Subject: Robot arm for loading our grinding and turning cells

We run about 2,000 grinders and lathes in eleven plants, and our own fitters repair everything in them. We want a collaborative robot arm with a gripper that loads parts while people work beside it. We need 300 a year, at a works cost below 12,000 euros each without the control cabinet.

The arm must carry 5 kg at its tool flange, gripper included, and reach 1200 mm from the base axis to that flange. Its joints turn at up to 225°/s, and it returns to a place within 0.1 mm. Door frames stand in the way, so the elbow must be able to move aside while the tool stays put. When parked, the arm folds back on itself.

Our parts weigh up to 1 kg, and the jaws must open by 14 mm in all. Fixtures are out of place by up to 2.5 mm sideways or in depth, or by 5° in turn. The part must still find its seat without jamming, yet not swing about in travel.

Our pedestals have four M10 threads on a 100 mm square and two 5 mm pins, at (−56, −42) and (42, 56) mm from the centre. The tool flange is ISO 9409-1-50-4-M6, with two 8-pin M8 sockets beside it for our sensors. The cabinet gives 48 V and 600 W at most. If power fails, the arm must hold its load. There is coolant mist, so we ask for IP54 throughout. Operators teach the arm by hand and must see its state from every side.

Two people lift it into place, so the whole must stay under 30 kg. One fitter with hand tools must be able to change a failed joint drive at the pedestal within half a shift.

You are a machine shop without a mill of more than three axes, and we will pay for simple tooling only.

**Design reasoning**

**What the cells ask of the joints**

The worst case is the arm held level and stretched out. The 5 kg at the flange alone then load the shoulder with 5 × 9.81 × 1.197 = 59 N m. With the arm's own weight I estimate 182 N m at the shoulder and 80 N m at the elbow, still to be tested. A repeatability of 0.1 mm at 1260 mm is an angle of 16 arc seconds.

**Design decisions**

1. **A seventh joint frees the elbow.** Six joints fix the elbow once the tool's place and angle are given. I add a roll in the upper arm (J3), so that the elbow can swing round a door frame. It costs one more drive. A floor slide would also help, but it doesn't fit the pedestals.

2. **Offset tubes let the arm fold.** Tubes in one plane through the elbow axis would collide. Both tubes lie 39 mm behind J4, and 40 mm apart along its axis. Folded, their centres are √(78² + 40²) = 88 mm apart. The thickest facing parts have radii of 43 and 39.5 mm, which leaves 5 mm. That gap can trap a finger, so the control bars the last degrees while anyone is near. J3 must first turn by half a turn, or the wrist meets the shoulder before the arm is fully folded.

3. **Three sizes of drive cartridge serve seven joints.** Drives built into each housing would save some screws, but a fitter would then rebuild a joint at the pedestal. A cartridge is built and run in on the bench. Three sizes give batches of 600, 600 and 900 a year.

| Joints | Needed | Lasting / peak |
|---|---|---|
| J1 | no weight, only acceleration | 192 / 333 N m, held to 96 |
| J2 | 182 N m | 192 / 333 N m |
| J3, J4 | about 86 and 80 N m | 100 / 157 N m |
| J5 to J7 | 5 kg at the finger pads, 359 mm off J5: 18 N m, plus the head | 31 / 70 N m |

4. **Strain wave gears suit the 0.1 mm.** A planetary gear with 3 arc minutes of play would move the flange by 1.1 mm. Ratios of 100 and 101 to 1 turn the motors at about 3,750 rpm for 225°/s; they reach 4,200 at 48 V. J1 to J4 take cup gears. The wrist takes shorter hat gears, 17 mm from seat to ring end against 43 and 50. Each gear is bought with its crossed roller bearing. Absolute encoders read both rotor and output.

5. **A pin stops each rotor through a slipping star.** A friction brake for the large joint would need a coil that pulls against some 300 N of springs. Here a spring of about 1 N drops a pin between the four teeth of a star, and the solenoid pulls only 2 N. The star slips between two linings at about 3.3, 1.6 and 0.7 N m, which is each gear's peak torque over its ratio, so a hard stop spares the gear. J2 needs at most 1.8 N m to hold.

6. **Castings for the bends, tubes for the lengths.** Curved housings from solid would need five axes. Six sand-cast shapes in A356 give seven housings, and three-axis mills cut only their seats and holes. Die-casting tools aren't simple tooling. The lengths between are turned 6061 tubes, 84 and 73 mm across; the upper one also houses J3.

7. **A steel ring carries the shoulder's screws.** Eleven M6 screws of class 12.9, at 12.5 kN each, hold 11 × 12,500 × 0.15 × 0.023 = 474 N m by friction, 1.4 times J2's peak. Their heads would crush the casting. A 4 mm ring spreads them over about 1,400 mm², or just under 100 MPa; A356-T6 yields at 165.

8. **The wires run through the joints.** Outside hoses would catch on door frames. Ten fine wires pass through 14 mm sleeves from drive board to drive board. In the roll joints they take the turn as twist between two ties, over 152 mm at J6 and 224 mm at J1. Three supply pairs share 12.5 A, so each pin of the base socket carries 4.2 A of its 8 A.

9. **A sprung plate finds the fixture.** Force control through seven gears would need a costly sensor and reacts late. Instead, three sprung plungers centre a plate in 90° cones. Pins of 4 mm in 10 mm holes let it shift by 3 mm and turn by 6.6°, and it sinks by 3 mm. For travel, a small motor turns a ring whose 3° ramps wedge the plungers.

10. **One pinion closes both jaws.** Two racks on a 10.8 mm pinion move each jaw by 8 mm and keep the part centred. At 72 N a jaw and friction of 0.2, the grip holds 2 × 0.2 × 72 = 29 N, three times the part's weight. The motor has a brake, so the grip stays without power.

11. **Light and button sit at the tool.** Twenty lamps shine outward through a ring on the module. A free-drive button and both 8-pin M8 sockets sit in the head.

**Making 300 a year**

- Housings: sand-cast round one core, with drums drafted except at the wrist, treated to T6 by the foundry, then milled and painted.
- Tubes, lids, caps and the module's body: turned 6061, anodised.
- Roll flanges, rotor shafts and brake hubs: turned steel. Clamp rings and bearing retainers: laser-cut.
- Cable guides: moulded in acetal, because each arm takes 17 of two shapes. The bellows needs a simple press mould.
- Light ring: printed, as 300 don't pay for a mould.
- Gripper blocks and jaw guide: milled from bar.
- Bought: gears, frameless motors, bearings, solenoids, encoder rings, connectors, small gear motors and the safety laser scanner.

**Assembly and service**

1. Build each cartridge: motor, bearings, brake with its slip set, gear, sleeve, board.
2. Press the hub dowels into the bare arm root and elbow housing, so that no pressing force passes through a gear.
3. Build outward from the foot. J4 goes into the forearm root first, and both then onto the elbow.
4. Tie and plug the wires at each joint, then close lids and caps.
5. Build module and gripper on the bench, with flange sealant between the gripper's blocks and soft silicone round the cable where it leaves the module. Fit them, test the brakes and calibrate.

For a repair, the fitter frees the band or opens the lid over the next link's screws, takes that link off, undoes the cartridge's own screws and lifts it out. A bought stand with slings, one for each plant, carries the loosened arm. The boards of J4, J6 and J7 come out through a lid or cap. Those of J1, J2, J3 and J5 come out with their cartridge; J1's is first unplugged through the hatch in the foot's side.

**Check against the brief**

- Reach: met, 63 + 569 + 532 + 95.5 = 1259.5 mm against 1200.
- 5 kg: to be tested. J2 has only 5% in hand by estimate, which 5 kg at the finger pads instead of the flange would use up. Module, gripper and part must still be weighed against the 5 kg, and J2 needs a longer motor if its load passes 192 N m. J1's lasting torque puts an estimated 55 to 65 MPa on the arm root's neck, about the alloy's fatigue strength. So the control holds J1 to half, 96 N m, for 28 to 33 MPa. Its brake slips only at 333 N m, so a power failure at speed still puts 95 to 113 MPa there, under the 165 at which the alloy yields; such stops must stay rare. J2's load bends the same neck and is in none of these figures. It must be added before release, with the number of stops that the neck stands, and the neck thickened if need be.
- 225°/s: missed when lifting at full stretch, and with a part in the jaws where J2 and J4 add up. 182 N m at that speed is 715 W, and the cabinet gives 600. At full stretch the control holds J2 below 0.8 × 600 / 182 = 2.64 rad/s, or 151°/s, as the gear passes on 80%, and motor losses lower that further; will that do? Elsewhere to be tested under load.
- 0.1 mm: to be tested.
- Elbow free: met. Arm folding: met only with J3 turned by half a turn, and with the 5 mm gap. Travel is limited by software only.
- People beside it: contact forces to be tested. A safety laser scanner at the pedestal, supplied with each arm, slows the arm near them and bars the last degrees of folding.
- Jaw opening: met, 2 × 8 = 16 mm against 14, with fingers that take parts 41 to 57 mm wide. Holding 1 kg: missed until pads and motor are worked out. With J1 alone at full speed it pulls outward with 1 × 3.93² × 1.51 = 23 N against 29, but with J2 and J4 together, stretched out, with 0.57 × 3.93² + 0.88 × 7.86² = 63 N. So with a part in the jaws the control holds J2 and J4 to 100°/s each where they add up, which leaves 0.57 × 1.75² + 0.88 × 3.49² = 12.5 N. J1 can still add its 23 N, and J6 at full speed 0.35 × (7.42² − 3.49²) = 15 N, and the sum is more than 29, so the pads must be shaped round the part. The grip asks 1.6 N m at 75 rpm, probably more than a 22 × 54 mm gear motor gives, so that motor must be chosen again.
- Fixture errors: missed with a level gripper. There is 3 mm and 6.6° of room, each taken singly; jam-free seating is to be tested. Unlocked, a level gripper droops to its stop, so the module yields usefully only with the gripper upright. Level loading needs stronger springs on a wider circle, and so a wider module, still to be sized. Today's springs already push with 3 × 2.7 × 4.5 = 36 N against the grip's 29, so the pads must also back the part.
- Pedestal, flange, sockets and 48 V: met. The foot has 11 mm holes on a 100 mm square and 5 mm pin holes at (−56, −42) and (42, 56). The flange has the standard's four M6 threads on a 50 mm circle and two more between them, the head has two 8-pin M8 sockets, and all seven joint drives run on 48 V.
- 600 W: not shown for several joints at once. The control must cap their sum, and the speeds that this leaves must be worked out.
- Power failure: missed at full speed until the drive boards have relays. From rest the load is held, but J2 can first sink by 0.9°, or 19 mm at the flange, and J4 adds up to 10 mm. At full speed the pin has 3.0 ms to enter a gap and needs about 2.7, so each drive board must find room for a relay that shorts the motor's windings to slow the rotor. The relay closes after the pin has dropped, so the pin must withstand striking the teeth until the rotor is slow enough, and this must be tested.
- IP54: missed at the gripper, whose jaw track has no seal. Flange sealant closes the joints between its blocks, and silicone the cable's hole, through which the module would be open to the gripper. A rubber boot round the jaws must still be worked out, and the fingers must stand further off the guide to leave it room. To be tested on the arm.
- Teaching by hand: to be tested. The button asks for it, but the joints have no torque sensors. The control must feel the hand through motor current and the twist between each joint's two encoders; if gear friction hides it, sensors must be added. Visible state: brightness to be tested.
- Mass: met, 27 kg as drawn against 30. The wider module, new gripper motor, pads, relays and jaw boot must fit into the other 3 kg.
- Half-shift repair by one fitter: to be tested. With a closed foot, J1's plug could be reached only from below, and the foot would have to leave its pedestal. So the foot has a 40 mm hatch in its side, sealed by an O-ring. The plug lies about 56 − 26 = 30 mm behind the hatch's seat, within reach of fingers or long-nosed pliers.
- Cost: not costed, but served by the castings, three cartridge sizes, turned tubes and the passive module. The scanner adds to it. Quotes for the bought parts and our own hours must be summed against the 12,000 euros before the design is frozen.

**Still open**

The model that follows doesn't show these yet:
- Before release: relays, pads, gripper motor, wider module with its springs, jaw boot with its room, safety laser scanner.
- With the buyer: J2's speed at full stretch, and the 100°/s of J2 and J4 with a part in the jaws.

design.py (build123d, millimetres) builds the pieces and their assembly, and ends with product, the parts list, where each made piece names the folder of its shop programs. Its other words: bodies: what moves as one, the first standing still; joins: how the copies of a body hold; joints: a tree, each at 0 in the pose drawn; after: joints that move first; stops: copies that meet at the end of a range; couples: gears, screws, belts and cables; springs: their two ends; order: each copy with the way it comes from, and how far; show: about six seconds of the product at work; stands: false if it is held, hung or bolted down; mounted: what a wall, door or bench holds; yearly: how many are made in a year; spec: the ratings, loads, sizes and flows of such a product; drives: what moves each axis; tools: tool points with their payload; unit: two parts of one bought reducer or screw; harnesses: wires and cables with their ends, holds and runs, cut to length; tolerances: datums, sizes and fits that matter, by piece. Part 1 of 4:

FILE: design.py
"""Seven-axis collaborative arm, 1200 mm and 5 kg, with a compliance module and a parallel gripper."""

import math
from bisect import bisect
from itertools import accumulate
from types import SimpleNamespace as Sizes

from build123d import *


# Axes and pose
SHOULDER_HEIGHT, SHOULDER_OFFSET = 315, 63  # J2 above the floor, and ahead of J1
UPPER_ARM, ARM_OFFSET, ELBOW_OFFSET = 569, 37, 39  # J2 to J4; the tube behind J2; both tubes behind J4
FOREARM = 532  # J4 to J6
NECK_BEHIND_SEAM = 20  # each neck but the wrist's lies so far to its own side of a pitch joint's seam
ARM_LEAN, FOREARM_RISE = 31, 1.2
PITCH_RANGE, ROLL_RANGE, JOINT_SPEED = (-70, 180), (-360, 360), 225

# Fits, threads and screws
FIT, BOND, PRESS, SEAM = 0.04, 0.05, 0.04, 0.5  # play of a pilot and of a bonded seat, interference, gap between links
CLOSE_FIT = 0.02  # play of the pilots and seats that centre a wave generator in its gear
HARD_COAT = 0.03  # hard anodising is so thick, and adds as much to a diameter
PITCH = {1.6: 0.35, 2: 0.4, 2.5: 0.45, 3: 0.5, 4: 0.7, 5: 0.8, 6: 1, 10: 1.5}
CLEAR = {1.6: 1.8, 2: 2.4, 2.5: 2.9, 3: 3.4, 4: 4.5, 5: 5.5, 6: 6.6, 10: 11}
HEAD = {1.6: 3, 2: 3.8, 2.5: 4.5, 3: 5.5, 4: 7, 5: 8.5, 6: 10, 10: 16}
COUNTERBORE = {1.6: 3.4, 2: 4.3, 3: 6, 4: 8, 5: 9, 6: 10.5}  # M2 to M4 as the counterbores of DIN 373 cut them
GEAR_COUNTERBORE = {3: 5.8, 4: 7.4}  # in the bought gears' slim outer rings
KEY = {1.6: 1.5, 2: 1.5, 2.5: 2, 3: 2.5, 4: 3, 5: 4, 6: 5, 10: 8}
SUNK = 0.4  # a countersunk head lies so far under a round face
BREAK = 0.3  # the chamfer on cut edges that a hand meets
DRILL_POINT = 140
TIE_MOUNT, TIE_MOUNT_LONG, TIE_BEHIND = 8, 24, 170  # the last mount in a tube lies so far behind the next joint's seat

# Joint cartridges in three sizes: z runs from the seat in the link toward the output
# rated is the motor's lasting torque through the gear at 80%, or the gear's own limit if that is lower; peak is the gear's repeated peak
LARGE = Sizes(name="Large", gear=32, cup=Sizes(teeth=14, long=37.8, boss=52, bore=26), ratio=-100, ring=110, ring_pcd=100, ring_top=50, ring_seat=42, ring_screw=50, ring_count=16,
              m=4, count=12, spline=86, flange=14, link_screw=(5, 20), hub_screw=(6, 16), case=94, stator=85, stack=23, winding=5.5, air_gap=63, rotor_bore=51, torque=2.4, rated=192, peak=333,
              keeper=45, dowel=Sizes(d=6, long=14, proud=5, socket=6, r=33, angle=90), springs=5)
MEDIUM = Sizes(name="Medium", gear=25, cup=Sizes(teeth=10, long=31.8, boss=40, bore=20), ratio=-100, ring=85, ring_pcd=77.5, ring_top=43, ring_seat=38.5, ring_screw=45, ring_count=16,
               m=3, count=12, spline=70, flange=12, link_screw=(4, 12), hub_screw=(5, 16), case=72.5, stator=64, stack=18, winding=4.5, air_gap=46, rotor_bore=36, torque=1.25, rated=100, peak=157,
               keeper=35, dowel=Sizes(d=4, long=10, proud=4.3, socket=5, r=28.5, angle=105), springs=3)
SMALL = Sizes(name="Small", gear=17, cup=None, ratio=101, ring=75, ring_pcd=67, ring_top=17, ring_seat=13.5, ring_screw=20, ring_count=8,
              m=3, count=8, spline=60, flange=8, link_screw=(4, 16), hub_screw=(3, 10), case=60, stator=50, stack=14, winding=4, air_gap=35, rotor_bore=26, torque=0.42, rated=31, peak=70,
              keeper=12, springs=1)
HUB_PCD, HUB_SCREWS, HUB_THREAD, HUB_RECESS = 46, 12, 10.5, 30  # the output face of a cup gear
for size in (LARGE, MEDIUM, SMALL):
    size.teeth_d = round(2.54 * size.gear, 1)
    size.face, size.hub_pcd, size.pilot = (size.ring_top + 2, HUB_PCD, HUB_RECESS) if size.cup else (size.ring_top + 6, 52, size.teeth_d + 3)
    size.top = size.face + size.flange  # the end of a roll joint's flange
    size.link_z = size.face + size.flange / 2  # the radial screws of the next link
    size.stack_top = -1 - size.winding
    size.back = size.stack_top - size.stack - size.winding  # the end of the windings; the rear parts count from here
    size.lead_r = min(size.stator / 2 - 3, 30)
    size.plate_pcd = size.case - HEAD[2.5] - 0.2
CASE_FLANGE, BRIM_TOP, CAM_TOP, BEARING_LONG, CASE_PLAY = 3, 5.5, 21, 18, 0.15
KEEPER_SHORT = 0.6  # the keeper screws end so far short of the seat
SHAFT_D, SHAFT_BORE, SHAFT_FLAT, SHAFT_SHOULDER = 20, 17, 9.4, 23.5
BEARING_D, BEARING_W, JOURNAL = 32, 7, 20.01  # 6804, on ground journals
SLEEVE_D, SLEEVE_BORE = 16, 14
SEAL_BORE, SEAL_D, SEAL_W, SEAL_TOP = 24, 32, 4, 13  # a shaft seal in the motor housing keeps the gear's grease from motor and brake
CASE_END, PLATE_END, BEARING_END = -2.5, -6.5, -1 - BEARING_W  # from the windings' end
RETAINER_D, RETAINER_BORE, RETAINER_T, RETAINER_PCD, NIP = 46, 29, 1.5, 40.5, 0.05  # the rear bearing is clamped, and takes the gear's thrust both ways
# The brake ring slips between two linings (friction 0.35, mean radius 14.8) under nested wave washers of 60 N each, which are pressed from 2.1 to 1.2
# The tension ring sets the slip to the gear's peak torque over its ratio: 3.3, 1.6 and 0.7 N m. Wear of 0.1 takes a ninth of that
BRAKE_D, BRAKE_T, BRAKE_TEETH, BRAKE_TOOTH_W, BRAKE_Z = 46, 1.5, 4, 6, -18.1
CLUTCH_D, CLUTCH_BORE, LINING_D, LINING_T, PRESSURE_T, WAVE_T, WAVE_HIGH = 35, 25.3, 34, 0.5, 1, 0.4, 1.2
BARREL_D, BARREL_FLATS, BARREL_PITCH, BARREL_THREAD, TENSION_FLATS, TENSION_T = 25, 23, 0.75, 6.5, 32, 3
BRAKE_HUB_END, PRESSURE_Z = BRAKE_Z - LINING_T - 1.5, BRAKE_Z + BRAKE_T + LINING_T
PIN_D, PIN_R, PIN_STROKE, PIN_RELIEF = 3, 22, 2.5, 7
SOLENOID_D, SOLENOID_LONG, SOLENOID_NOSE, SOLENOID_PITCH, SOLENOID_THREAD, SOLENOID_BOSS = 10, 20, 6, 0.5, 6, 12
POLE = [(-11, 5), (-14, 1.5)]  # the cone in which the pin's armature ends: z and diameter
POST_SHORT, POST_STUD, LONG_STUD, POST_PCD, POST_ANGLES = 5, 3.5, 6, 52, (0, 135, 225)
SUPPORT_D, SUPPORT_T, SUPPORT_BORE, SKIRT_BORE, SKIRT_LONG = 59.6, 2, 35, 48, 12  # its skirt stands round the brake, on a pilot of the rear plate
SUPPORT_PCD, SUPPORT_ANGLES, SUPPORT_HOLE, SUPPORT_SEAT, SCREW_NOTCH, HEAD_NOTCH = 55, (35, 155, 275), 2.7, 5.5, 5, 3
SUPPORT_Z, BOSS_Z = PLATE_END - SKIRT_LONG - SUPPORT_T, SUPPORT_T - SOLENOID_THREAD
BOARD_Z, BOARD_T, BOARD_BORE = SUPPORT_Z - POST_SHORT, 1.6, 17.5
LARGE_BOARD, SMALL_BOARD = 74, 59  # changed through a lid or a cap; those of J1, J2, J3 and J5 come out with their cartridge
LARGE.pad, MEDIUM.pad = Sizes(size=(32, 6), at=(2, -22.5)), Sizes(size=(26, 4), at=(0, -19.8))  # they lead the bridge's heat into the support plate
PAD_T = 6  # the board squeezes them by a sixth
ENCODER_D, ENCODER_GAP, ENCODER_HUB, ENCODER_LONG, READER_R = 33, 1.4, 24, 6, 13.5  # one ring faces each side of the board
GUIDE_POST, GUIDE_STUD, GUIDE_T, GUIDE_BUSH, SADDLE_R = 8, 5, 2.5, 3, 14
REAR_GUIDE = Sizes(pcd=POST_PCD, arms=POST_ANGLES, hub=21, bore=SLEEVE_D + 0.1, deep=GUIDE_BUSH + 0.5, angle=290, saddle=10)  # the cable guides behind the board
FLANGE_GUIDE = Sizes(pcd=29, arms=(0, 180), hub=22, bore=SLEEVE_D + 3.3, deep=1.2, angle=90, saddle=7)  # and on a roll joint's flange
TWIST_POSTS = {1: 30, 3: 30, 5: 30, 6: 10, 7: 30}  # in the roll joints a second guide stands so far behind the first, which spreads the twist
FLANGE_TURNS = {1: 150, 3: -90, 5: 90, 6: 0, 7: 0}  # each roll flange is clocked so that its saddle points the bus's way
BUS_PINS, LINK_PINS = ["+48V", "GND"] * 3 + ["CANH", "CANL", "STO_A", "STO_B"], ["+24V", "LINK_A", "GND", "LINK_B"]
DRIVE_PLUGS = {LARGE_BOARD: {"J1": (18, -22, 52), "J2": (-8, -25, 0), "J3": (-4.3, 30.5, 0), "J4": (-29.5, 11, 65)},  # bus in and out, motor, brake: pin 1 and angle
               SMALL_BOARD: {"J1": (15.5, -17.5, 52), "J2": (-8, -22, 0), "J3": (-3.5, 24, 0), "J4": (-23.5, 10, 0)}}
LEAD_ANGLE, LEAD_SLOT, LEAD_DEEP, LEAD_R, PLATE_SCREW_ANGLES = -27, 10, 6, 21.5, range(20, 360, 90)  # where the motor's leads leave

# Foot, base ring and silver band
FOOT_ROWS = [(0, 130, 25), (16, 128.8, 25), (40, 124.5, 29), (64, 118, 38), (88, 112.4, 48), (108, 109.8, 53.4), (128, 109, 54)]  # height, width, corner radius
FOOT_TOP, FOOT_PLATE, FOOT_HOLES = 128, 15, 100
FOOT_DOWELS = [(-56, -42), (42, 56)]
SCALLOP_R, SCALLOP_AT, BOLT_SEAT = 16.5, 108, 21
FOOT_BORE, FOOT_MOUTH, FOOT_RIB, FOOT_THROAT, EARTH_PCD = 102, 99, (10, 18), 78, 89
COVER_D, COVER_T, COVER_PCD, COVER_SUNK, COVER_GLAND = 120, 2.5, 111, 3, (102, 106)  # the O-ring fills three quarters of its groove
INLET_Z, INLET_FACE, INLET_THREAD, INLET_SEAT = 30, 60, 20, 36
HATCH_Z, HATCH_SEAT, HATCH_D, HATCH_PCD, HATCH_MOUTH, HATCH_ANGLES = 52, 56, 60, 51, 40, (35, 145, 215, 325)  # J1's plug is reached through it
J1_SEAT, SILVER_D, SILVER_BORE, SILVER_SEAT, SILVER_W = 138, 112.6, 110.5, 110.4, 17.5

# Tubes and the barrel of J5, measured along their links
BAND_T, BAND_WALL, TUBE_BAND, NECK_BAND, SPIGOT, TUBE_SCREWS = 1.2, 1.8, 27, 15, 25, 8
UPPER_TUBE = Sizes(start=94, end=418, d=84, collar=86, bore=72, seat=77, collars=(37, 46), screw=10, spigot_bore=64)
FORE_TUBE = Sizes(start=55, end=410, d=73, collar=77, bore=67, seat=68, collars=(40, 41), screw=8, spigot_bore=58)
J3_SEAT, J5_BARREL_D, CLIP_ANGLE, CLIP_Z, COLLAR_CLIP_Z = 432, 79, 50, -25.5, 32  # the barrel and the forearm's first collar have a thread for a cable clip

# Cast housings: the drum lies along -Z from its seam, the neck along +X. root: x, y from and to, z from and to, and fullness of the neck's last section
WALL, DRAFT, DOME_R = 4, math.tan(math.radians(1.1)), 110  # the drums taper toward their lids
SHOULDER = Sizes(d=117, long=101, edge=8, mid=NECK_BEHIND_SEAM, neck=112.5, aside=-SHOULDER_OFFSET, knee=90, root=(-28, -30, 8, -88, 12, 4.4), sweep=1.5, fillet=30, sector=(6, 54),
                 reach=SHOULDER_HEIGHT - J1_SEAT - LARGE.ring_top - SEAM, draft=DRAFT)
ARM_ROOT = Sizes(d=118, long=80, edge=10, mid=NECK_BEHIND_SEAM, neck=UPPER_TUBE.collar, aside=-ARM_OFFSET, knee=79, root=(-20, -30, 10, -60, 12, 2.6), sweep=1.5, fillet=26, sector=(-3, 53),
                 reach=UPPER_TUBE.start + SPIGOT, draft=DRAFT)
ELBOW = Sizes(d=96, long=70, edge=10, mid=NECK_BEHIND_SEAM, neck=MEDIUM.ring, aside=ELBOW_OFFSET, knee=72, root=(-20, -14, 24, -52, 12, 2.6), sweep=1.5, fillet=28, sector=(2, 41),
              reach=UPPER_ARM - J3_SEAT - MEDIUM.ring_top - SEAM, draft=DRAFT)
FORE_ROOT = Sizes(d=96, long=88, edge=8, mid=NECK_BEHIND_SEAM, neck=FORE_TUBE.collar, aside=ELBOW_OFFSET, knee=50, root=(-26, -12, 26, -64, 12, 2.6), sweep=1.2, fillet=24, sector=(1, 59),
                  reach=FORE_TUBE.start + SPIGOT, draft=DRAFT)
WRIST = Sizes(d=80, long=79, edge=0, mid=37, neck=79, aside=0, knee=40, root=(-14, -26, 26, -66, -8, 2), sweep=1.4, fillet=12, sector=(-30, 30), reach=57.5, draft=0)
RIM_RUN_OUT = 6  # the chamfer of a drum's rim ends so many degrees short of the neck
LAND, LARGE.web, MEDIUM.web, WEB_BORE, SKIRT_PLAY, RING_PLAY = 13, 11, 6, 26, 0.4, 1.2  # the cartridge's seat, and the web that a gear's output is screwed to
GUTTER_ANGLE, GUTTER_W, GUTTER_FLOOR = 30, 9, 2.5  # the bus crosses the web where one screw is left out
CLAMP_D, CLAMP_BORE, CLAMP_T, WEB_CORNER = 57, 28, 4, 1  # a steel ring spreads the hub screws' load on the web
ROOT_WALL, DUCT, DUCT_WAY = 7, (12, 7), [(8, -63), (56, -58), (82, -50)]  # the arm root has a thick neck and is solid behind its web, but for the bus's cored duct
LID_D, LID_SEAT, LID_PCD, LID_MOUTH, LID_BOSS, DISC_D, DISC_T = 78, 11, 70, 60, 5, 20, 1
CORD = 1.5  # O-rings, squeezed by a fifth
LID_GLAND = (LID_MOUTH + 4, -0.8 * CORD)
CAP_SEAT, CAP_SPIGOT_LONG, CAP_BORE, CAP_SCREW_Z, CAP_SEAL_Z, CAP_LEAD_IN = 72.4, 10, 66, 6.75, 2.5, 0.6
WRIST_CAP, HEAD_CAP = Sizes(long=28, flare=90), Sizes(long=51, flare=93)

# Head, from the seat of J7. The tool face is ISO 9409-1-50-4-M6
PORT_RING_END, PORT_RING_BORE, PORT_Z, PORT_FACE, PORT_ANGLES, BUTTON_Z = 59, 56, 39, 39, (0, 22.5), 43
RIM, RIM_PCD, RIM_ANGLE, RIM_FLOOR, NOTCH_D = 8.5, 69, -22.5, 3.5, 10
TOOL_FACE, ISO_D, ISO_PCD, ISO_RECESS, ISO_DEEP, ISO_DOWELS = 16.5, 63, 50, 31.5, 6, (-25, 22)
TOOL_POCKET, TOOL_BOARD, TOOL_BOARD_PCD, CABLE_WAY = 2.5, 50, 43, 14
LINK_THREAD, LINK_PITCH, LINK_LONG, LINK_HOLE = 10, 0.75, 6.5, 10.1  # a sealed socket closes the middle of the flange, flush with the floor of its recess
LINK_FLATS, LINK_KEY, LINK_NUT, LINK_WELL = 13, 1.5, (12, 2), (19, 2.5)  # its hexagon lies in a slot that clocks it to the board, and a sunk nut draws it onto its seal
TOOL_PLUGS = {"J1": (-13, -11, 0), "J2": (8, -7.6, 90), "J3": (8, 7.6, 90), "J4": (-7, 15, 0), "J5": (0, 0, 0, "under")}  # bus, two ports, button, link
PORT_PINS = [["+24V_" + k, "GND", *[f"{line}_{k}" for line in ("DO1", "DO2", "DI1", "DI2", "AI1", "AI2")]] for k in "AB"]

# Compliance module, from the tool face
MODULE_D, MODULE_SOCKET, MODULE_ADAPTER, MODULE_BORE, MODULE_PCD = 85, 72, 14, 64, 70.5
POCKETS, POCKET_W, POCKET_LONG, POCKET_FLOOR, POCKET_CORNER, POCKET_SCREW_Z = 6, 13, 22, 39, 2.8, 9
COVER_FLUTE = Sizes(angle=18, wide=5.5, floor=41.3)
LIGHT_Z, LIGHT_END, LIGHT_D, LIGHT_BORE, LIGHT_RISE, LIGHT_WIDE, CREST_PLAY = 40.5, 47, 81, 77, 5, 58, 0.3
BROW = Sizes(half=24, r=42.5, z=31.5)  # the bevel over the light's crest
LAMPS, LAMP_PITCH, LAMP_ROOF, BODY_POST, BODY_ANGLES = 20, 17, 46, 6.2, (68, 136, 224, 292)  # the lamps shine outward, between the four posts on which the body stands
BODY_END, NOSE_D, NOSE_END, FLOOR_Z, LEDGE_Z, MODULE_LONG = 80, 64, 87, 84, 74, 100.5
GUIDE_Z, LOCK_T, LOCK_BORE, GUIDE_PCD, GUIDE_ANGLES, LOCK_PLATE_Z = 52.8, 6, 20, 58, (30, 150, 270), 50
BALL_D, BALL_PCD, STEM_D, PLUNGER_PLAY, SPRING_SEAT, PLUNGER_HEAD, MODULE_TRAVEL = 10, 30, 5, 0.03, 61, 70.5, 3
BALL_BORE, STEM_BORE = BALL_D + HARD_COAT, STEM_D + HARD_COAT  # the guide's hard coat closes them to size
SEAT_PLATE_D, SEAT_PLATE_T, SEAT_RIM, SEAT_MOUTH, SEAT_NECK, SEAT_PCD, MODULE_FLANGE_T = 46, 7, 1, 12, 28, 20, 9.5
TARGET_D, TARGET_PCD, TARGET_WAY, TARGET_SUNK, MAGNET_D, MAGNET_LONG = 4, 52, 10, 6, 3, 4  # three pins stop the plate at 3 of shift and 6.6 degrees of twist
ISO_TURN, GRIP_TURN = -30, -90  # the holes of the module's tool side, and the gripper, against the flange
LIP_D, LIP_Z = 61, (97, 99)  # the groove that holds the bellows
MODULE_M, PINION_TEETH, LOCK_TEETH, BACKLASH, LOCK_TURN = 0.6, 18, 68, 0.05, 90
RAMP, RAMP_D = [(-20, 0), (20, 0.6), (LOCK_TURN, 3.6)], 6  # turn from locked, depth: a slope of 9 degrees drives the plungers home, one of 3 wedges them
LOCK_STOP_D, LOCK_STOP_ANGLE, LOCK_SLOT, LOCK_SLOT_W, LOCK_SLOT_DEEP = 3, 130, (41.7, 138.3), 4, 1.5
LOCK_Z, SEAT_TOP, SEAT_END = GUIDE_Z + LOCK_T, FLOOR_Z - SEAT_PLATE_T, MODULE_LONG - MODULE_FLANGE_T
LOCK_MOTOR_X = -MODULE_M * (PINION_TEETH + LOCK_TEETH) / 2
MODULE_BOARD, MODULE_BOARD_PCD, MODULE_POSTS, PINION_ROOM = 62, 52, (85, 207, 309), (14, 8)

# Gripper, from the module's face
GRIP_W, GRIP_D, GRIP_STEPS = 50, 30, (8.5, 42.5, 73.5, 94, 117)  # the ends of adapter, three housings and guide
GRIP_ROOM, GRIP_TIES, GRIP_ROOF, GRIP_FLOOR = (36, 24, 6), (42, 22), 4, 6
GRIP_DOWELS, GRIP_POSTS = [(-21.75, 5), (21.75, -5)], [(12.5, -6.5), (-12.5, 6.5)]
GRIP_SPIGOT, GRIP_SPIGOT_LONG, GRIP_WAY, GRIP_BOLTS, GRIP_KEY_X = 25, 8, 18, (42, 21), 21.5  # a spigot, four screws and a dowel hold the gripper on its adapter
ADAPTER_CLIP, SIDE_SEAT, SIDE_SEAT_Z = ([72], 4), (7, 1.5), (20, 68)  # the adapter has a thread for a cable clip
GRIP_MOTOR_D, GRIP_MOTOR_LONG, GRIP_MOTOR_PCD, GRIP_MOTOR_PILOT = 22, 54, 17, 10
TRACK, TRACK_FLOOR, HEAD_WINDOW = (38, 20.1, 4.2), 113, (14, 4.5, 1.6)  # the screws' heads show through the guide's corners
FLUTE_PITCH, FLUTE_LONG, FLUTE_W, FLUTE_DEEP = 12, 12.5, 1.8, 0.8
JAW_STROKE, JAW_TOP, JAW_END, TANG_X, TANG_W, RACK_PINS = 8, 101, 132, (9, 18), 13, [(-2, 7.9), (11, 7.9)]
FINGER_X, FINGER_T, FINGER_W, FINGER_Z, FINGER_END, FINGER_SCREW_Z = 38, 9.5, 17, (118, 131), 162, 126
FINGER_ROUND, FINGER_PIN = 7, (21, 124)  # its shoulder, and the pin hole in each flank
FINGER_SCREWS_APART = 6.8
JAW_PLAY, JAW_RELIEF, JAW_TAIL, JAW_W, STOP_Y = 0.03, 0.4, -10.5, 10, -3.5
GRIP_PINS = ["MOT_A", "MOT_B", "+24V", "COIL", "+3V3", "GND", "ENC_A", "ENC_B"]
HOLDER = (10, 12, 15)
MIN_Z = (Align.CENTER, Align.CENTER, Align.MIN)


# ---------------------------------------------------------------- features

def spot(r, angle, z=0.0):
    return Vector(r * math.cos(math.radians(angle)), r * math.sin(math.radians(angle)), z)


def frame(origin, z_dir, x_dir):
    return Location(Plane(origin, x_dir, z_dir))


def facing(points, z, way=1):
    """Places on the plane z whose own z looks out of the work: up (1) or down (-1)."""
    return [frame((x, y, z), (0, 0, way), (1, 0, 0)) for x, y in points]


def circle_of(pcd, count, z, way=1, first=0.0):
    """Places on a bolt circle; count is a number or the angles."""
    angles = [first + 360 * k / count for k in range(count)] if isinstance(count, int) else count
    return [frame(spot(pcd / 2, a, z), (0, 0, way), spot(1, a)) for a in angles]


def around(d, count, z, first=0.0):
    """Places on a round face, looking outward."""
    angles = [first + 360 * k / count for k in range(count)] if isinstance(count, int) else count
    return [frame(spot(d / 2, a, z), spot(1, a), (0, 0, 1)) for a in angles]


def round_body(*corners):
    """A body of revolution about Z through corners (diameter, z), or (diameter, z, chamfer)."""
    points, outline = [Vector(c[0] / 2, c[1]) for c in corners], []
    for k, (corner, p) in enumerate(zip(corners, points)):
        outline += [p + (q - p).normalized() * corner[2] for q in (points[k - 1], points[(k + 1) % len(points)])] if len(corner) > 2 else [p]
    with BuildPart(mode=Mode.PRIVATE) as body:
        with BuildSketch(Plane((0, 0, 0), (-1, 0, 0), (0, 1, 0))):
            Polygon(*[(p.X, p.Y) for p in outline], align=None)
        revolve(axis=Axis.Z)
    return body.part


def ring(bore, d, z0, z1):
    return round_body((bore, z0), (d, z0), (d, z1), (bore, z1))


def point(d):
    return d / 2 / math.tan(math.radians(DRILL_POINT / 2))


def sink(places, *corners):
    tool = round_body((0, corners[0][1]), *corners, *([(0, corners[-1][1])] if corners[-1][0] else []))
    add([at * tool for at in places], mode=Mode.SUBTRACT, clean=False)


def drilled(places, d, depth, above=0.0):
    sink(places, (d, above), (d, -depth))


def blind(places, d, depth):
    sink(places, (d, 0), (d, -depth), (0, -depth - point(d)))


def tapped(places, m, depth):
    """Blind threads, with the tap drill two pitches deeper."""
    core, floor = m - PITCH[m], -depth - 2 * PITCH[m]
    sink(places, (m, 0), (m, -depth), (core, -depth), (core, floor), (0, floor - point(core)))


def counterbored(places, m, above, depth, sizes=COUNTERBORE):
    """Holes for cap screws whose heads bear at the places."""
    sink(places, (sizes[m], above), (sizes[m], 0), (CLEAR[m], 0), (CLEAR[m], -depth))


def countersunk(places, m, depth, above=0.6):
    """Holes for ISO 10642 screws whose tops lie at the places."""
    sink(places, (2.24 * m + 2 * above, above), (CLEAR[m], (CLEAR[m] - 2.24 * m) / 2), (CLEAR[m], -depth))


def notches(r, angles, wide, corner):
    """A sketch of slots that run outward from radius r."""
    with BuildSketch(mode=Mode.PRIVATE) as slots:
        with Locations(*circle_of(2 * r + 40, angles, 0)):
            RectangleRounded(40, wide, corner) if 2 * corner < wide else SlotOverall(40, wide)
    return slots.sketch


def gear_outline(teeth):
    """Involute teeth of 20 degrees, one of them on +X."""
    pitch = MODULE_M * teeth / 2
    base, tip, root = pitch * math.cos(math.radians(20)), pitch + MODULE_M, pitch - 1.25 * MODULE_M
    involute = lambda r: math.tan(a := math.acos(min(base / r, 1))) - a
    half = lambda r: math.degrees((math.pi * MODULE_M / 2 - BACKLASH) / (2 * pitch) + involute(pitch) - involute(r))
    with BuildSketch(mode=Mode.PRIVATE) as outline:
        with BuildLine():
            for a in (360 * k / teeth for k in range(teeth)):
                for side in (-1, 1):
                    ThreePointArc(*[spot(r, a + side * half(r)) for r in (root, pitch, tip)])
                Line(spot(tip, a - half(tip)), spot(tip, a + half(tip)))
                Line(spot(root, a + half(root)), spot(root, a + 360 / teeth - half(root)))
        make_face()
    return outline.sketch


# ---------------------------------------------------------------- sculpted housings

def blend(a, b, width):
    """The smaller of two distances, rounded over that width: a fillet between two bodies."""
    return min(a, b) - width * max(1 - abs(a - b) / width, 0) ** 3 / 6


def off_neck(h, x, y, z):
    """How far a point lies outside the neck, which leans from its round end to its root and flows into the drum."""
    r, high = math.hypot(x, y), z + h.mid
    side = r - h.d / 2 + h.draft * (math.hypot(high, 3) - 3)
    end = DOME_R - math.hypot(r, z + h.long - DOME_R) if h.edge else z + h.long + 16
    drum = -blend(blend(-side, end, 1.8 * h.edge or 24), 20 - z, 24)
    t = -blend(0, max((x - h.root[0]) / (h.knee - h.root[0]), 0) ** h.sweep - 1, 0.35)
    mouth = (h.aside - h.neck / 2, h.aside + h.neck / 2, -h.mid - h.neck / 2, -h.mid + h.neck / 2, 2)
    y0, y1, z0, z1, n = (a + (b - a) * t for a, b in zip(mouth, h.root[1:]))
    half, tall = (y1 - y0) / 2, (z1 if high > 0 else z0) + h.mid
    neck = ((abs((y - y0) / half - 1) ** n + abs(high / tall) ** n) ** (1 / n) - 1) * half
    off = blend(0.92 * drum + 0.08 * neck, neck, 0.01 + h.fillet * math.sin(math.pi / 2 * min(max((h.reach - x) / min(h.reach - h.d / 2, 45), 0), 1)) ** 2)
    if not h.edge:
        return off
    # The neck stays under the lid, and near the drum it crosses the seam only within its sector: the next link swings through the rest
    first, last = (math.copysign(1, h.aside) * y * math.cos(math.radians(a)) - x * math.sin(math.radians(a)) for a in h.sector)
    over, clear = blend(0.6 * z - 0.8 * min(first, -last), z + 11, 8), max(r - h.d / 2 - 10, 0) ** 2 / 40
    return -blend(blend(-off, clear - over, 10), z + h.long - LID_SEAT + 2 * clear, 14)


def neck_loft(h, wall=0.0, sections=19, points=36):
    """The neck, lofted from its round end to a section inside the drum; with a wall, the room in it."""
    def outside(p):
        d = off_neck(h, *p)
        if wall and abs(d + wall) < 12:
            d /= max(math.hypot(*((off_neck(h, *(c + 0.1 * (i == k) for i, c in enumerate(p))) - d) / 0.1 for k in range(3))), 0.5)
        return d + wall > 0

    def between(a, b, t):
        return tuple(u + (v - u) * t for u, v in zip(a, b))

    def hit(centre, toward):
        near, far = 0, 160 / math.dist(centre, toward)
        for _ in range(18):
            t = (near + far) / 2
            near, far = (near, t) if outside(between(centre, toward, t)) else (t, far)
        return between(centre, toward, t)

    ends = (h.reach, h.aside, -h.mid), (h.root[0], 0, min((h.root[3] + h.root[4]) / 2, -32))
    heart, lines, wires = between(*ends, 0.45), [], []
    for turn in (math.tau * k / points for k in range(points)):
        a, b = (hit(e, (e[0], e[1] + math.sin(turn), e[2] + math.cos(turn))) for e in ends)
        rough = [hit(heart, between(a, b, k / 60)) for k in range(61)]
        run = [0, *accumulate(math.dist(p, q) for p, q in zip(rough, rough[1:]))]
        steps = [(bisect(run, s := run[-1] * k / (sections - 1)) - 1, s) for k in range(1, sections - 1)]
        lines.append([a, *(hit(heart, between(rough[i], rough[i + 1], (s - run[i]) / (run[i + 1] - run[i]))) for i, s in steps), b])
    for row in ([Vector(p) for p in section] for section in zip(*lines)):
        way = (row[1] - row[-1]) * 2 / 3 - (row[2] - row[-2]) / 12
        wires.append(Wire([Edge.make_spline([*row, row[0]], [way, way], parameters=list(range(points + 1)), scale=False)]))
    return Solid.make_loft(wires)


def drum_body(h, wall=0.0, past=32):
    """The drum, drafted both ways from the neck's middle and closed by a dome; a wrist's drum is open at both ends."""
    r = h.d / 2 - wall
    if not h.edge:
        return ring(0, 2 * r, -h.long - past, past)
    with BuildPart(mode=Mode.PRIVATE) as drum:
        with BuildSketch(Plane((0, 0, 0), (-1, 0, 0), (0, 1, 0))) as half:
            Polygon((0, -h.long + wall + 1), (r - h.draft * (h.long - h.mid), -h.long + wall + 1), (r, -h.mid), (r - h.draft * (past + h.mid), past), (0, past), align=None)
            with Locations((0, DOME_R - h.long)):
                Circle(DOME_R - wall, mode=Mode.INTERSECT)
            fillet(half.vertices().sort_by(Axis.Y)[2], h.edge - wall)
        revolve(axis=Axis.Z)
    return drum.part


def neck_end(h):
    """The middle of the neck's end face, with z pointing into the neck."""
    return frame((h.reach, h.aside, -h.mid), (-1, 0, 0), (0, 0, -1))


def scoop(h, more=0.0):
    """The corners of the hollow in which the next link's drum turns."""
    d = h.d + (3 if h.edge else 13) + 2 * more
    wide = max(2 * (h.knee + more), d + 7)
    return [(d, 2.5 - more / 2), (wide, max(h.neck / 2 - h.mid, 10) + 2 - more / 2), (wide + 2, 60)]


def housing_skin(h, stock=0.0):
    """Drum and neck as one solid, cut off at the seam."""
    with BuildPart(mode=Mode.PRIVATE) as skin:
        add(drum_body(h))
        add(neck_loft(h))
        add(round_body((0, stock), (scoop(h)[0][0], stock), *scoop(h), (0, 60)), mode=Mode.SUBTRACT)
        if not h.edge:
            add(ring(0, h.d + 12, -h.long - 40, -h.long - stock), mode=Mode.SUBTRACT)
    return skin.part


def bus_duct():
    way = Edge.make_three_point_arc(*[spot(r, -GUTTER_ANGLE, z) for r, z in DUCT_WAY])
    with BuildPart(mode=Mode.PRIVATE) as duct:
        with BuildSketch(Plane(way @ 0, spot(1, 90 - GUTTER_ANGLE), way % 0)):
            SlotOverall(*DUCT)
        sweep(path=way)
    return duct.part


def housing_room(h, joint, output, throat, seat_long):
    """The cored room, less the lands that carry the cartridge or the output flange, the lid and the neck's seat."""
    sunk, solid = 0 if h.edge else joint.ring_top, h is ARM_ROOT
    with BuildPart(mode=Mode.PRIVATE) as room:
        if not solid:
            add(drum_body(h, WALL))
        add(neck_loft(h, ROOT_WALL if solid else WALL))
        if solid:
            land = [(0, -h.long), (h.d + 2, -h.long), (h.d + 6, -10)]
        elif output:
            back = -joint.face - joint.web
            land = [(0, back - 1.8), (LID_MOUTH - 4, back - 1.8), (LID_MOUTH - 2, back), (h.d - 8, back + 1), (h.d + 1, back + 5), (h.d + 3, -10)]
        else:
            land = [(0, -sunk - LAND + 2), (joint.case - 6, -sunk - LAND + 2), (h.d - 6, -sunk - LAND - 2), (h.d + 1, -sunk - LAND + 2)]
        add(round_body(*land, *scoop(h, (ROOT_WALL if solid else WALL) + 1), (0, 60)), mode=Mode.SUBTRACT)
        if output and not solid:
            with Locations(Pos(0, 0, -joint.face - GUTTER_FLOOR) * Rot(0, 0, math.copysign(GUTTER_ANGLE, h.aside))):
                Box(h.d / 2 + 1, GUTTER_W, joint.web, align=(Align.MIN, Align.CENTER, Align.MAX))
        if solid:
            add(bus_duct())
        elif h.edge:
            boss = -h.long + LID_SEAT + LID_BOSS
            add(round_body((0, -h.long), (LID_D + 40, -h.long), (LID_D, boss), (0, boss)), mode=Mode.SUBTRACT)
        else:
            add(round_body((0, -h.long - 40), (h.d + 12, -h.long - 40), (h.d + 12, -h.long + CAP_SPIGOT_LONG + 1), (0, -h.long + CAP_SPIGOT_LONG + 1)), mode=Mode.SUBTRACT)
        add(neck_end(h) * round_body((throat, -1), (h.neck + 9, -1), (h.neck + 9, seat_long + (h.neck - throat) / 4), (throat, seat_long)), mode=Mode.SUBTRACT)
        add(neck_end(h) * ring(0, throat + 0.1, -1, seat_long + 0.3))
    return room.part


def socket_depth(joint):
    return joint.top - joint.ring_top - SEAM


def link_screws(joint, d):
    """The radial screws into a roll joint's output flange, under a band's seat of diameter d."""
    return around(d - 2 * SUNK, joint.count, joint.link_z, 180 / joint.count)


def tube_screws(tube, z):
    return around(tube.collar - 2 * BAND_T - 2 * SUNK, TUBE_SCREWS, z, 180 / TUBE_SCREWS)


def ring_screws(joint, z):
    return circle_of(joint.ring_pcd, joint.ring_count, z)


def keeper_screws(joint, z):
    """Two screws keep gear and motor together until the cartridge is in its link."""
    return circle_of(joint.ring_pcd, 2, z, first=90 + 180 / joint.ring_count)


def lid_place(h):
    return frame((0, 0, -h.long + LID_SEAT), (0, 0, -1), (-1, 0, 0))


def cut_socket(h, joint, seat, band):
    """The neck's end takes the output flange of the joint before it, with a seat for the band that hides the screws."""
    depth = socket_depth(joint)
    sink([neck_end(h) * Rot(180, 0, 0)], (joint.spline + 1, 0), (joint.spline, -0.5), (joint.spline, -depth))
    add(neck_end(h) * ring(seat, h.neck + 14, -1, band), mode=Mode.SUBTRACT)
    countersunk([neck_end(h) * Pos(0, 0, -joint.ring_top - SEAM) * at for at in link_screws(joint, seat)], joint.link_screw[0], (seat - joint.spline) / 2 + 1, 2)


def cut_spigot(h, tube):
    add(neck_end(h) * round_body((tube.seat - FIT - 3, -1), (tube.seat - FIT, 0.5), (tube.seat - FIT, SPIGOT), (h.neck + 14, SPIGOT), (h.neck + 14, -1)), mode=Mode.SUBTRACT)
    drilled([neck_end(h) * at for at in around(tube.seat, TUBE_SCREWS, SPIGOT / 2, 180 / TUBE_SCREWS)], 4, (tube.seat - tube.spigot_bore) / 2 + 1)


def cut_cartridge_seat(joint, z=0.0):
    sink(facing([(0, 0)], z), (joint.case + 1, 0), (joint.case, -0.5), (joint.case, -LAND - 3))
    tapped(ring_screws(joint, z), joint.m, joint.ring_screw + 1.2 - joint.ring_seat)


def hub_screws(h, z, way=1):
    return circle_of(HUB_PCD, [math.copysign(GUTTER_ANGLE, h.aside) + 360 * k / HUB_SCREWS for k in range(1, HUB_SCREWS)], z, way)


def hub_dowel(h, joint):
    return circle_of(2 * joint.dowel.r, [(180 if h is ELBOW else 0) - joint.dowel.angle], -joint.face)


def cut_output_seat(h, joint):
    room, pilot, back = joint.ring + RING_PLAY, joint.spline + CASE_PLAY, -joint.face - joint.web
    sink(facing([(0, 0)], 0), (room, 0), (room, -joint.ring_top - SEAM), (pilot, -joint.ring_top - SEAM), (pilot, -joint.face), (WEB_BORE, -joint.face), (WEB_BORE, back))
    with BuildPart(mode=Mode.PRIVATE) as seat:  # of the clamp ring
        add(ring(0, LID_MOUTH, -h.long + LID_SEAT, back))
        fillet(seat.edges().sort_by(Axis.Z)[-1], WEB_CORNER)
    add(seat.part, mode=Mode.SUBTRACT)
    drilled(hub_screws(h, -joint.face), CLEAR[joint.hub_screw[0]], joint.web)
    deep = joint.dowel.long - joint.dowel.proud + 0.6
    if deep < joint.web:
        blind(hub_dowel(h, joint), joint.dowel.d, deep)
    else:
        drilled(hub_dowel(h, joint), joint.dowel.d, joint.web + WEB_CORNER)


def free_rim(h, z):
    """The radius of the drum at its seam, and the angles between which the neck leaves its rim free."""
    first, last = sorted(math.copysign(1, h.aside) * a for a in h.sector)
    return h.d / 2 - h.draft * (h.mid + z), (last + RIM_RUN_OUT, first + 360 - RIM_RUN_OUT)


def break_rim(h, z=0.0):
    r, (start, end) = free_rim(h, z)
    with BuildPart(mode=Mode.PRIVATE) as edge:
        with BuildSketch(Plane.XZ.rotated((0, 0, start))):
            Polygon((r - 2 * BREAK, z + BREAK), (r + BREAK, z - 2 * BREAK), (r + BREAK, z + BREAK), align=None)
        revolve(axis=Axis.Z, revolution_arc=end - start)
    add(edge.part, mode=Mode.SUBTRACT)


LID_EDGE = LID_SEAT - DOME_R + math.sqrt(DOME_R ** 2 - (LID_D / 2) ** 2)  # how high the dome stands over the lid's seat, at its rim


def cut_lid_seat(h, solid=False):
    sink([lid_place(h)], (LID_D + 2 * BREAK, LID_SEAT), (LID_D + 2 * BREAK, LID_EDGE), (LID_D, LID_EDGE - BREAK), (LID_D, 0),
         (LID_GLAND[0], 0), LID_GLAND, (LID_MOUTH, LID_GLAND[1]), (LID_MOUTH, -LID_BOSS + (1 if solid else -1)))
    (tapped if solid else drilled)([lid_place(h) * at for at in circle_of(LID_PCD, 3, 0)], 3, LID_BOSS + 0.5)  # thread lock seals these


ROOMS = {"shoulder": (SHOULDER, LARGE, False, LARGE.spline - 8, socket_depth(LARGE) + 4),
         "arm root": (ARM_ROOT, LARGE, True, UPPER_TUBE.spigot_bore, SPIGOT + 3),
         "elbow": (ELBOW, MEDIUM, True, MEDIUM.spline - 8, socket_depth(MEDIUM) + 4),
         "forearm root": (FORE_ROOT, MEDIUM, False, FORE_TUBE.spigot_bore, SPIGOT + 3),
         "wrist": (WRIST, SMALL, False, SMALL.spline - 6, socket_depth(SMALL) + 3)}


SILVER_SCREW, = around(SILVER_D - 0.2, [180], SILVER_W / 2)  # at the back, it holds the band up


def make_shoulder_housing():
    with BuildPart() as housing:
        add(housing_skin(SHOULDER))
        add(housing_room(*ROOMS["shoulder"]), mode=Mode.SUBTRACT)
        cut_cartridge_seat(LARGE)
        break_rim(SHOULDER)
        cut_lid_seat(SHOULDER)
        cut_socket(SHOULDER, LARGE, SILVER_SEAT, SILVER_W)
        under_band = [neck_end(SHOULDER) * SILVER_SCREW]
        sink(under_band, (7, 0), (3, -2))
        tapped(under_band, 3, 9)
    return housing.part


def make_arm_root():
    with BuildPart() as housing:
        add(housing_skin(ARM_ROOT, -SEAM))
        add(housing_room(*ROOMS["arm root"]), mode=Mode.SUBTRACT)
        cut_output_seat(ARM_ROOT, LARGE)
        break_rim(ARM_ROOT, -SEAM)
        cut_lid_seat(ARM_ROOT, solid=True)
        cut_spigot(ARM_ROOT, UPPER_TUBE)
    return housing.part


def make_elbow_housing():
    with BuildPart() as housing:
        add(housing_skin(ELBOW, -SEAM))
        add(housing_room(*ROOMS["elbow"]), mode=Mode.SUBTRACT)
        cut_output_seat(ELBOW, MEDIUM)
        break_rim(ELBOW, -SEAM)
        cut_lid_seat(ELBOW)
        cut_socket(ELBOW, MEDIUM, ELBOW.neck - 2 * BAND_T, NECK_BAND)
    return housing.part


def make_clamp_ring(j):
    """Open where the bus crosses the web."""
    with BuildPart() as clamp:
        add(ring(CLAMP_BORE, CLAMP_D, 0, CLAMP_T))
        drilled(circle_of(HUB_PCD, HUB_SCREWS, CLAMP_T)[1:], CLEAR[j.hub_screw[0]], CLAMP_T)
        Box(CLAMP_D, GUTTER_W + 2, CLAMP_T, align=(Align.MIN, Align.CENTER, Align.MIN), mode=Mode.SUBTRACT)
    return clamp.part


def make_forearm_root():
    with BuildPart() as housing:
        add(housing_skin(FORE_ROOT))
        add(housing_room(*ROOMS["forearm root"]), mode=Mode.SUBTRACT)
        cut_cartridge_seat(MEDIUM)
        break_rim(FORE_ROOT)
        cut_lid_seat(FORE_ROOT)
        cut_spigot(FORE_ROOT, FORE_TUBE)
    return housing.part


def cap_screws(d):
    return around(d, 3, -WRIST.long + CAP_SCREW_Z, 60)


def make_wrist_housing():
    with BuildPart() as housing:
        add(housing_skin(WRIST))
        add(housing_room(*ROOMS["wrist"]), mode=Mode.SUBTRACT)
        drilled(facing([(0, 0)], 0), SMALL.ring + SKIRT_PLAY, SMALL.ring_top)
        cut_cartridge_seat(SMALL, -SMALL.ring_top)
        break_rim(WRIST)
        sink(facing([(0, 0)], -WRIST.long, -1), (CAP_SEAT + 2 * CAP_LEAD_IN, 0), (CAP_SEAT, -CAP_LEAD_IN / math.tan(math.radians(30))), (CAP_SEAT, -CAP_SPIGOT_LONG - 2))
        drilled(cap_screws(WRIST.d), 3, WALL + 1, 1)
        cut_socket(WRIST, SMALL, WRIST.neck - 2 * BAND_T, NECK_BAND)
    return housing.part


# ---------------------------------------------------------------- foot, tubes and covers

BOLTS = [(x * FOOT_HOLES / 2, y * FOOT_HOLES / 2) for x in (-1, 1) for y in (-1, 1)]
INLET = frame((0, INLET_FACE, INLET_Z), (0, 1, 0), (1, 0, 0))
HATCH = frame((HATCH_SEAT, 0, HATCH_Z), (1, 0, 0), (0, 1, 0))
EARTH = circle_of(EARTH_PCD, [135], FOOT_RIB[0], -1)
FOOT_ROOM = [(FOOT_THROAT, FOOT_RIB[1]), (FOOT_BORE, FOOT_RIB[1]), (LARGE.case + 4, FOOT_TOP - LAND - 4), (LARGE.case - 4, FOOT_TOP - LAND)]  # as cored


def foot_skin():
    with BuildPart(mode=Mode.PRIVATE) as skin:
        for z, wide, corner in FOOT_ROWS:
            with BuildSketch(Plane.XY.offset(z)):
                RectangleRounded(wide, wide, corner)
        loft()
        scallop = round_body((0, FOOT_PLATE + 1.5), (2 * SCALLOP_R, FOOT_PLATE + 1.5), (2 * SCALLOP_R + 4.6, FOOT_TOP), (0, FOOT_TOP))
        add([at * scallop for at in GridLocations(SCALLOP_AT, SCALLOP_AT, 2, 2).local_locations], mode=Mode.SUBTRACT)
    return skin.part


def make_foot():
    with BuildPart() as foot:
        add(foot_skin())
        for end in (0, -1):
            chamfer(foot.faces().filter_by(Plane.XY).sort_by(Axis.Z)[end].edges(), BREAK)
        sink(facing([(0, 0)], 0), (COVER_D + 1 + 2 * BREAK, 0), (COVER_D + 1, BREAK), (COVER_D + 1, COVER_SUNK),
             (FOOT_MOUTH, COVER_SUNK), (FOOT_MOUTH, FOOT_RIB[0]), (FOOT_THROAT, FOOT_RIB[0]), *FOOT_ROOM)
        add(ring(*COVER_GLAND, COVER_SUNK, COVER_SUNK - LID_GLAND[1]), mode=Mode.SUBTRACT)
        cut_cartridge_seat(LARGE, FOOT_TOP)
        drilled(EARTH, 4, FOOT_RIB[1] - FOOT_RIB[0])
        sink(facing(BOLTS, FOOT_PLATE), (BOLT_SEAT, 2), (BOLT_SEAT, 0), (CLEAR[10], 0), (CLEAR[10], -FOOT_PLATE))
        blind(facing(FOOT_DOWELS, 0, -1), 5, 8)
        tapped(circle_of(COVER_PCD, 4, COVER_SUNK, -1, 22.5), 3, 7)
        sink([INLET], (INLET_SEAT, 8), (INLET_SEAT, 0), (INLET_THREAD, 0), (INLET_THREAD, -14))
        sink([HATCH], (HATCH_D + 0.5, 12), (HATCH_D + 0.5, 0), (HATCH_MOUTH + 4, 0), (HATCH_MOUTH + 4, LID_GLAND[1]), (HATCH_MOUTH, LID_GLAND[1]), (HATCH_MOUTH, -12))
        tapped([HATCH * at for at in circle_of(HATCH_PCD, HATCH_ANGLES, 0)], 3, 6)
    return foot.part


def make_foot_cover():
    with BuildPart() as cover:
        Cylinder(COVER_D / 2, COVER_T, align=MIN_Z)
        countersunk(circle_of(COVER_PCD, 4, 0, -1, 22.5), 3, COVER_T)
    return cover.part


def make_foot_hatch():
    with BuildPart() as hatch:
        add(round_body((0, -2), (HATCH_MOUTH - 0.2, -2, 0.3), (HATCH_MOUTH - 0.2, 0), (HATCH_D, 0), (HATCH_D, COVER_T, BREAK), (0, COVER_T)))
        countersunk(circle_of(HATCH_PCD, HATCH_ANGLES, COVER_T), 3, COVER_T)
    return hatch.part


def make_base_ring():
    with BuildPart() as spacer:
        add(round_body((LARGE.case, 0, 0.3), (LARGE.ring, 0), (LARGE.ring, FOOT_TOP - J1_SEAT, 1.2), (LARGE.case, FOOT_TOP - J1_SEAT)))
        drilled(ring_screws(LARGE, 0), 4.3, J1_SEAT - FOOT_TOP)
    return spacer.part


def make_silver_band():
    with BuildPart() as band:
        add(round_body((SILVER_BORE, 0, BREAK), (SILVER_D, 0, BREAK), (SILVER_D, SILVER_W, BREAK), (SILVER_BORE, SILVER_W, 0.4)))
        sink([SILVER_SCREW], (2.24 * 3 + 1, 0.5), (CLEAR[5], (CLEAR[5] - 2.24 * 3) / 2), (CLEAR[5], -2))
    return band.part


def make_band(d, wide):
    with BuildPart() as band:
        add(ring(d - 2 * BAND_WALL, d, 0, wide))  # drawn unstretched, 1.5% under its seat
    return band.part

def make_tube(t):
    """The upper arm's tube ends in the seat of J3, the forearm's on the spigot of a barrel."""
    long, seat, (near, far), end = t.end - t.start, t.collar - 2 * BAND_T, t.collars, J3_SEAT - t.start
    if t is UPPER_TUBE:
        tip = [(t.collar, long), (t.collar, long + 5), (MEDIUM.ring, long + 7), (MEDIUM.ring, end), (MEDIUM.case, end, 0.3), (MEDIUM.case, end - 38), (t.bore, end - 39)]
    else:
        tip = [(t.seat, long, 0.5), (t.seat, long - SPIGOT - 1), (t.bore, long - SPIGOT - 1.5)]
    with BuildPart() as tube:
        add(round_body((t.seat, 0, 0.5), (seat, 0), (seat, TUBE_BAND), (t.collar, TUBE_BAND), (t.collar, near - 2), (t.d, near + 4), (t.d, long - far - 4), (t.collar, long - far + 2),
                       (t.collar, long - TUBE_BAND), (seat, long - TUBE_BAND), (seat, long), *tip, (t.bore, SPIGOT + 1 + (t.seat - t.bore) / 2), (t.seat, SPIGOT + 1)))
        countersunk(tube_screws(t, SPIGOT / 2), 4, 5)
        if t is UPPER_TUBE:
            tapped(ring_screws(MEDIUM, end), MEDIUM.m, MEDIUM.ring_screw + 1 - MEDIUM.ring_seat)
        else:
            countersunk(tube_screws(t, long - SPIGOT / 2), 4, 5)
            tapped(around(t.collar, [CLIP_ANGLE], COLLAR_CLIP_Z), 3, 2.5)
    return tube.part


J5_SEAT = FOREARM - WRIST.reach - SEAM - SMALL.ring_top


def make_forearm_barrel():
    t, shoulder = FORE_TUBE, FORE_TUBE.end - J5_SEAT
    with BuildPart() as barrel:
        add(round_body((SMALL.case, 0, 0.5), (SMALL.ring + SKIRT_PLAY, 0), (SMALL.ring + SKIRT_PLAY, SMALL.ring_top, BREAK), (J5_BARREL_D, SMALL.ring_top, BREAK), (J5_BARREL_D, shoulder + 12),
                       (t.collar, shoulder + 8), (t.collar, shoulder, BREAK), (t.seat - FIT, shoulder), (t.seat - FIT, shoulder - SPIGOT, 0.5), (t.spigot_bore, shoulder - SPIGOT, 0.5),
                       (t.spigot_bore, shoulder - 8), (SMALL.case, shoulder - 7)))
        tapped(ring_screws(SMALL, 0), SMALL.m, SMALL.ring_screw + 1 - SMALL.ring_seat)
        drilled(around(t.seat, TUBE_SCREWS, shoulder - SPIGOT / 2, 180 / TUBE_SCREWS), 4, 6)
        tapped(around(J5_BARREL_D, [CLIP_ANGLE], CLIP_Z), 4, 6)
    return barrel.part


DISC_Z, LID_SCREW_Z = LID_SEAT - 0.5 - DISC_T, 1.5


def make_lid():
    """A domed lid; the disc in its middle closes a service hole."""
    with BuildPart() as lid:
        add(round_body((LID_MOUTH - 2.5, -2), (LID_MOUTH - 0.2, -2, 0.3), (LID_MOUTH - 0.2, 0), (LID_D - 0.3, 0), (LID_D - 0.3, LID_SEAT), (DISC_D + 0.2, LID_SEAT), (DISC_D + 0.2, DISC_Z),
                       (14, DISC_Z), (14, 7.5), (LID_MOUTH - 24, 7.5), (LID_MOUTH - 2.5, 5)))
        with Locations((0, 0, LID_SEAT - DOME_R)):
            Sphere(DOME_R, rotation=(0, 0, 180), mode=Mode.INTERSECT)
        counterbored(circle_of(LID_PCD, 3, LID_SCREW_Z), 3, 6, LID_SCREW_Z)
    return lid.part


def make_lid_disc():
    with BuildPart() as disc:
        Cylinder(DISC_D / 2, DISC_T, align=MIN_Z)
    return disc.part


def make_cap(c):
    """A flared cap on a spigot, with a groove for its O-ring and, further in, one for its set screws, which thread lock seals."""
    r, crown, edge, seat = WRIST.d / 2, c.flare / 2, 9, CAP_SEAT
    lean = 2 * math.atan2(crown - r, c.long - edge)
    with BuildPart() as cap:
        with BuildSketch(Plane((0, 0, 0), (-1, 0, 0), (0, 1, 0))):
            with BuildLine():
                flare = TangentArc((r, 0), (crown - edge + edge * math.cos(lean), c.long - edge - edge * math.sin(lean)), tangent=(0, 1))
                rim = TangentArc(flare @ 1, (crown - edge, c.long), tangent=flare % 1)
                Polyline(rim @ 1, (0, c.long), (0, 0), (r, 0))
            make_face()
        revolve(axis=Axis.Z)
        add(round_body((0, 0), (seat - 0.1, 0), (seat - 0.1, -CAP_SPIGOT_LONG, 0.5), (0, -CAP_SPIGOT_LONG)))
        for z, wide in ((CAP_SCREW_Z, 3.5), (CAP_SEAL_Z, 2)):
            add(ring(seat - 1.6 * CORD, seat, -z - wide / 2, -z + wide / 2), mode=Mode.SUBTRACT)
        add(ring(0, CAP_BORE, -CAP_SPIGOT_LONG, c.long - 2.5), mode=Mode.SUBTRACT)
    return cap.part


# ---------------------------------------------------------------- joint cartridge

def plate_screws(j, z):
    return circle_of(j.plate_pcd, PLATE_SCREW_ANGLES, j.back + z, -1)


def make_motor_housing(j):
    end, shelf = j.back + CASE_END, SEAL_TOP - SEAL_W
    with BuildPart() as housing:
        add(round_body((j.stator + BOND, end, 0.3), (j.case - CASE_PLAY, end, 0.3), (j.case - CASE_PLAY, 0), (j.ring, 0), (j.ring, CASE_FLANGE), (j.spline - CLOSE_FIT, CASE_FLANGE),
                       (j.spline - CLOSE_FIT, CASE_FLANGE + 1.2, 0.3), (BEARING_D + 5, CASE_FLANGE + 1.2), (BEARING_D + 5, SEAL_TOP, 0.5), (SEAL_D, SEAL_TOP, 0.4), (SEAL_D, shelf),
                       (26, shelf), (26, BEARING_W + 1), (BEARING_D, BEARING_W + 1), (BEARING_D, 0, 0.3), (j.stator - 2, 0), (j.stator - 2, j.stack_top), (j.stator + BOND, j.stack_top)))
        drilled(ring_screws(j, CASE_FLANGE), CLEAR[j.m], CASE_FLANGE)
        drilled(keeper_screws(j, CASE_FLANGE), 3, CASE_FLANGE)
        tapped(plate_screws(j, CASE_END), 2.5, 7)
        extrude(Pos(0, 0, end) * notches(j.stator / 2 - 6, [LEAD_ANGLE], LEAD_SLOT, 1), LEAD_DEEP, mode=Mode.SUBTRACT)
    return housing.part


def retainer_screws(z, way=1):
    return circle_of(RETAINER_PCD, 3, z, way, 60)


def make_rear_plate(j):
    """Built with z = 0 at the windings' end."""
    pilot, boss = j.stator + BOND - CLOSE_FIT, BEARING_END + NIP
    with BuildPart() as plate:
        add(round_body((RETAINER_BORE, 1), (BEARING_D + 3.5, 1, 0.3), (BEARING_D + 3.5, -1), (pilot, -1, 0.3), (pilot, CASE_END), (j.case - 0.2, CASE_END), (j.case - 0.2, PLATE_END),
                       (SKIRT_BORE - FIT, PLATE_END), (SKIRT_BORE - FIT, boss, 0.2), (BEARING_D, boss, 0.3), (BEARING_D, -1), (RETAINER_BORE, -1)))
        drilled(circle_of(j.plate_pcd, PLATE_SCREW_ANGLES, PLATE_END, -1), 2.7, CASE_END - PLATE_END)
        sink(circle_of(SUPPORT_PCD, SUPPORT_ANGLES, 0), (3.4, 0), (3.4, CASE_END), (2.5, CASE_END), (2.5, PLATE_END))
        sink(retainer_screws(0), (3.4, 0), (3.4, CASE_END), (2, CASE_END), (2, boss))
        extrude(notches(j.lead_r, [LEAD_ANGLE], LEAD_SLOT, 3.5), BEARING_END, mode=Mode.SUBTRACT)
    return plate.part


def make_bearing_retainer():
    with BuildPart() as retainer:
        add(ring(RETAINER_BORE, RETAINER_D, 0, RETAINER_T))
        drilled(retainer_screws(RETAINER_T), CLEAR[2], RETAINER_T)
    return retainer.part


def make_rotor_shaft(j):
    tip, end, front, seat = CAM_TOP, j.back + BOARD_Z + ENCODER_GAP + 1, j.stack_top + 2, j.rotor_bore - BOND
    rear = front - j.stack - 4
    with BuildPart() as shaft:
        add(round_body((SHAFT_BORE, tip), (SHAFT_D - CLOSE_FIT, tip, 0.3), (SHAFT_D - CLOSE_FIT, BEARING_W + 0.5), (JOURNAL, BEARING_W), (JOURNAL, 0), (SHAFT_SHOULDER, 0), (SHAFT_SHOULDER, front + 1.5),
                       (j.rotor_bore + 3, front + 1.5), (j.rotor_bore + 3, front), (seat, front), (seat, rear, 0.5), (SHAFT_SHOULDER, rear), (SHAFT_SHOULDER, j.back - 1),
                       (JOURNAL, j.back - 1), (JOURNAL, end, 0.3), (SHAFT_BORE, end)))
        with Locations((SHAFT_FLAT, 0, BEARING_W + 3)):  # the flat that drives the wave generator
            Box(5, SHAFT_D, 20, align=(Align.MIN, Align.CENTER, Align.MIN), mode=Mode.SUBTRACT)
    return shaft.part


def flange_screws(j):
    return circle_of(j.hub_pcd, j.count, j.top - j.hub_screw[0] - 0.5)


def make_output_flange(j):
    """A roll joint's flange takes the next link's radial screws; on a hat gear it also carries the sleeve and the shaft seal."""
    pilot = j.face - 1.4
    bore = [(SLEEVE_D + 4, pilot), (SLEEVE_D + 4, j.top, 1.5)] if j.cup else [(SEAL_D, pilot, 0.5), (SEAL_D, j.face + 2.5), (SLEEVE_D, j.face + 2.5), (SLEEVE_D, j.top, 0.3)]
    with BuildPart() as flange:
        add(round_body((j.spline - FIT, j.top, 0.3), (j.spline - FIT, j.face), (j.pilot - FIT, j.face), (j.pilot - FIT, pilot, 0.3), *bore))
        counterbored(flange_screws(j), j.hub_screw[0], j.hub_screw[0] + 1, j.flange)
        tapped(around(j.spline, j.count, j.link_z, 180 / j.count), j.link_screw[0], 7.5 if j is MEDIUM else j.link_screw[0] + 5)
        tapped(guide_screws(FLANGE_GUIDE, j.top), 2.5, 3.3)
    return flange.part
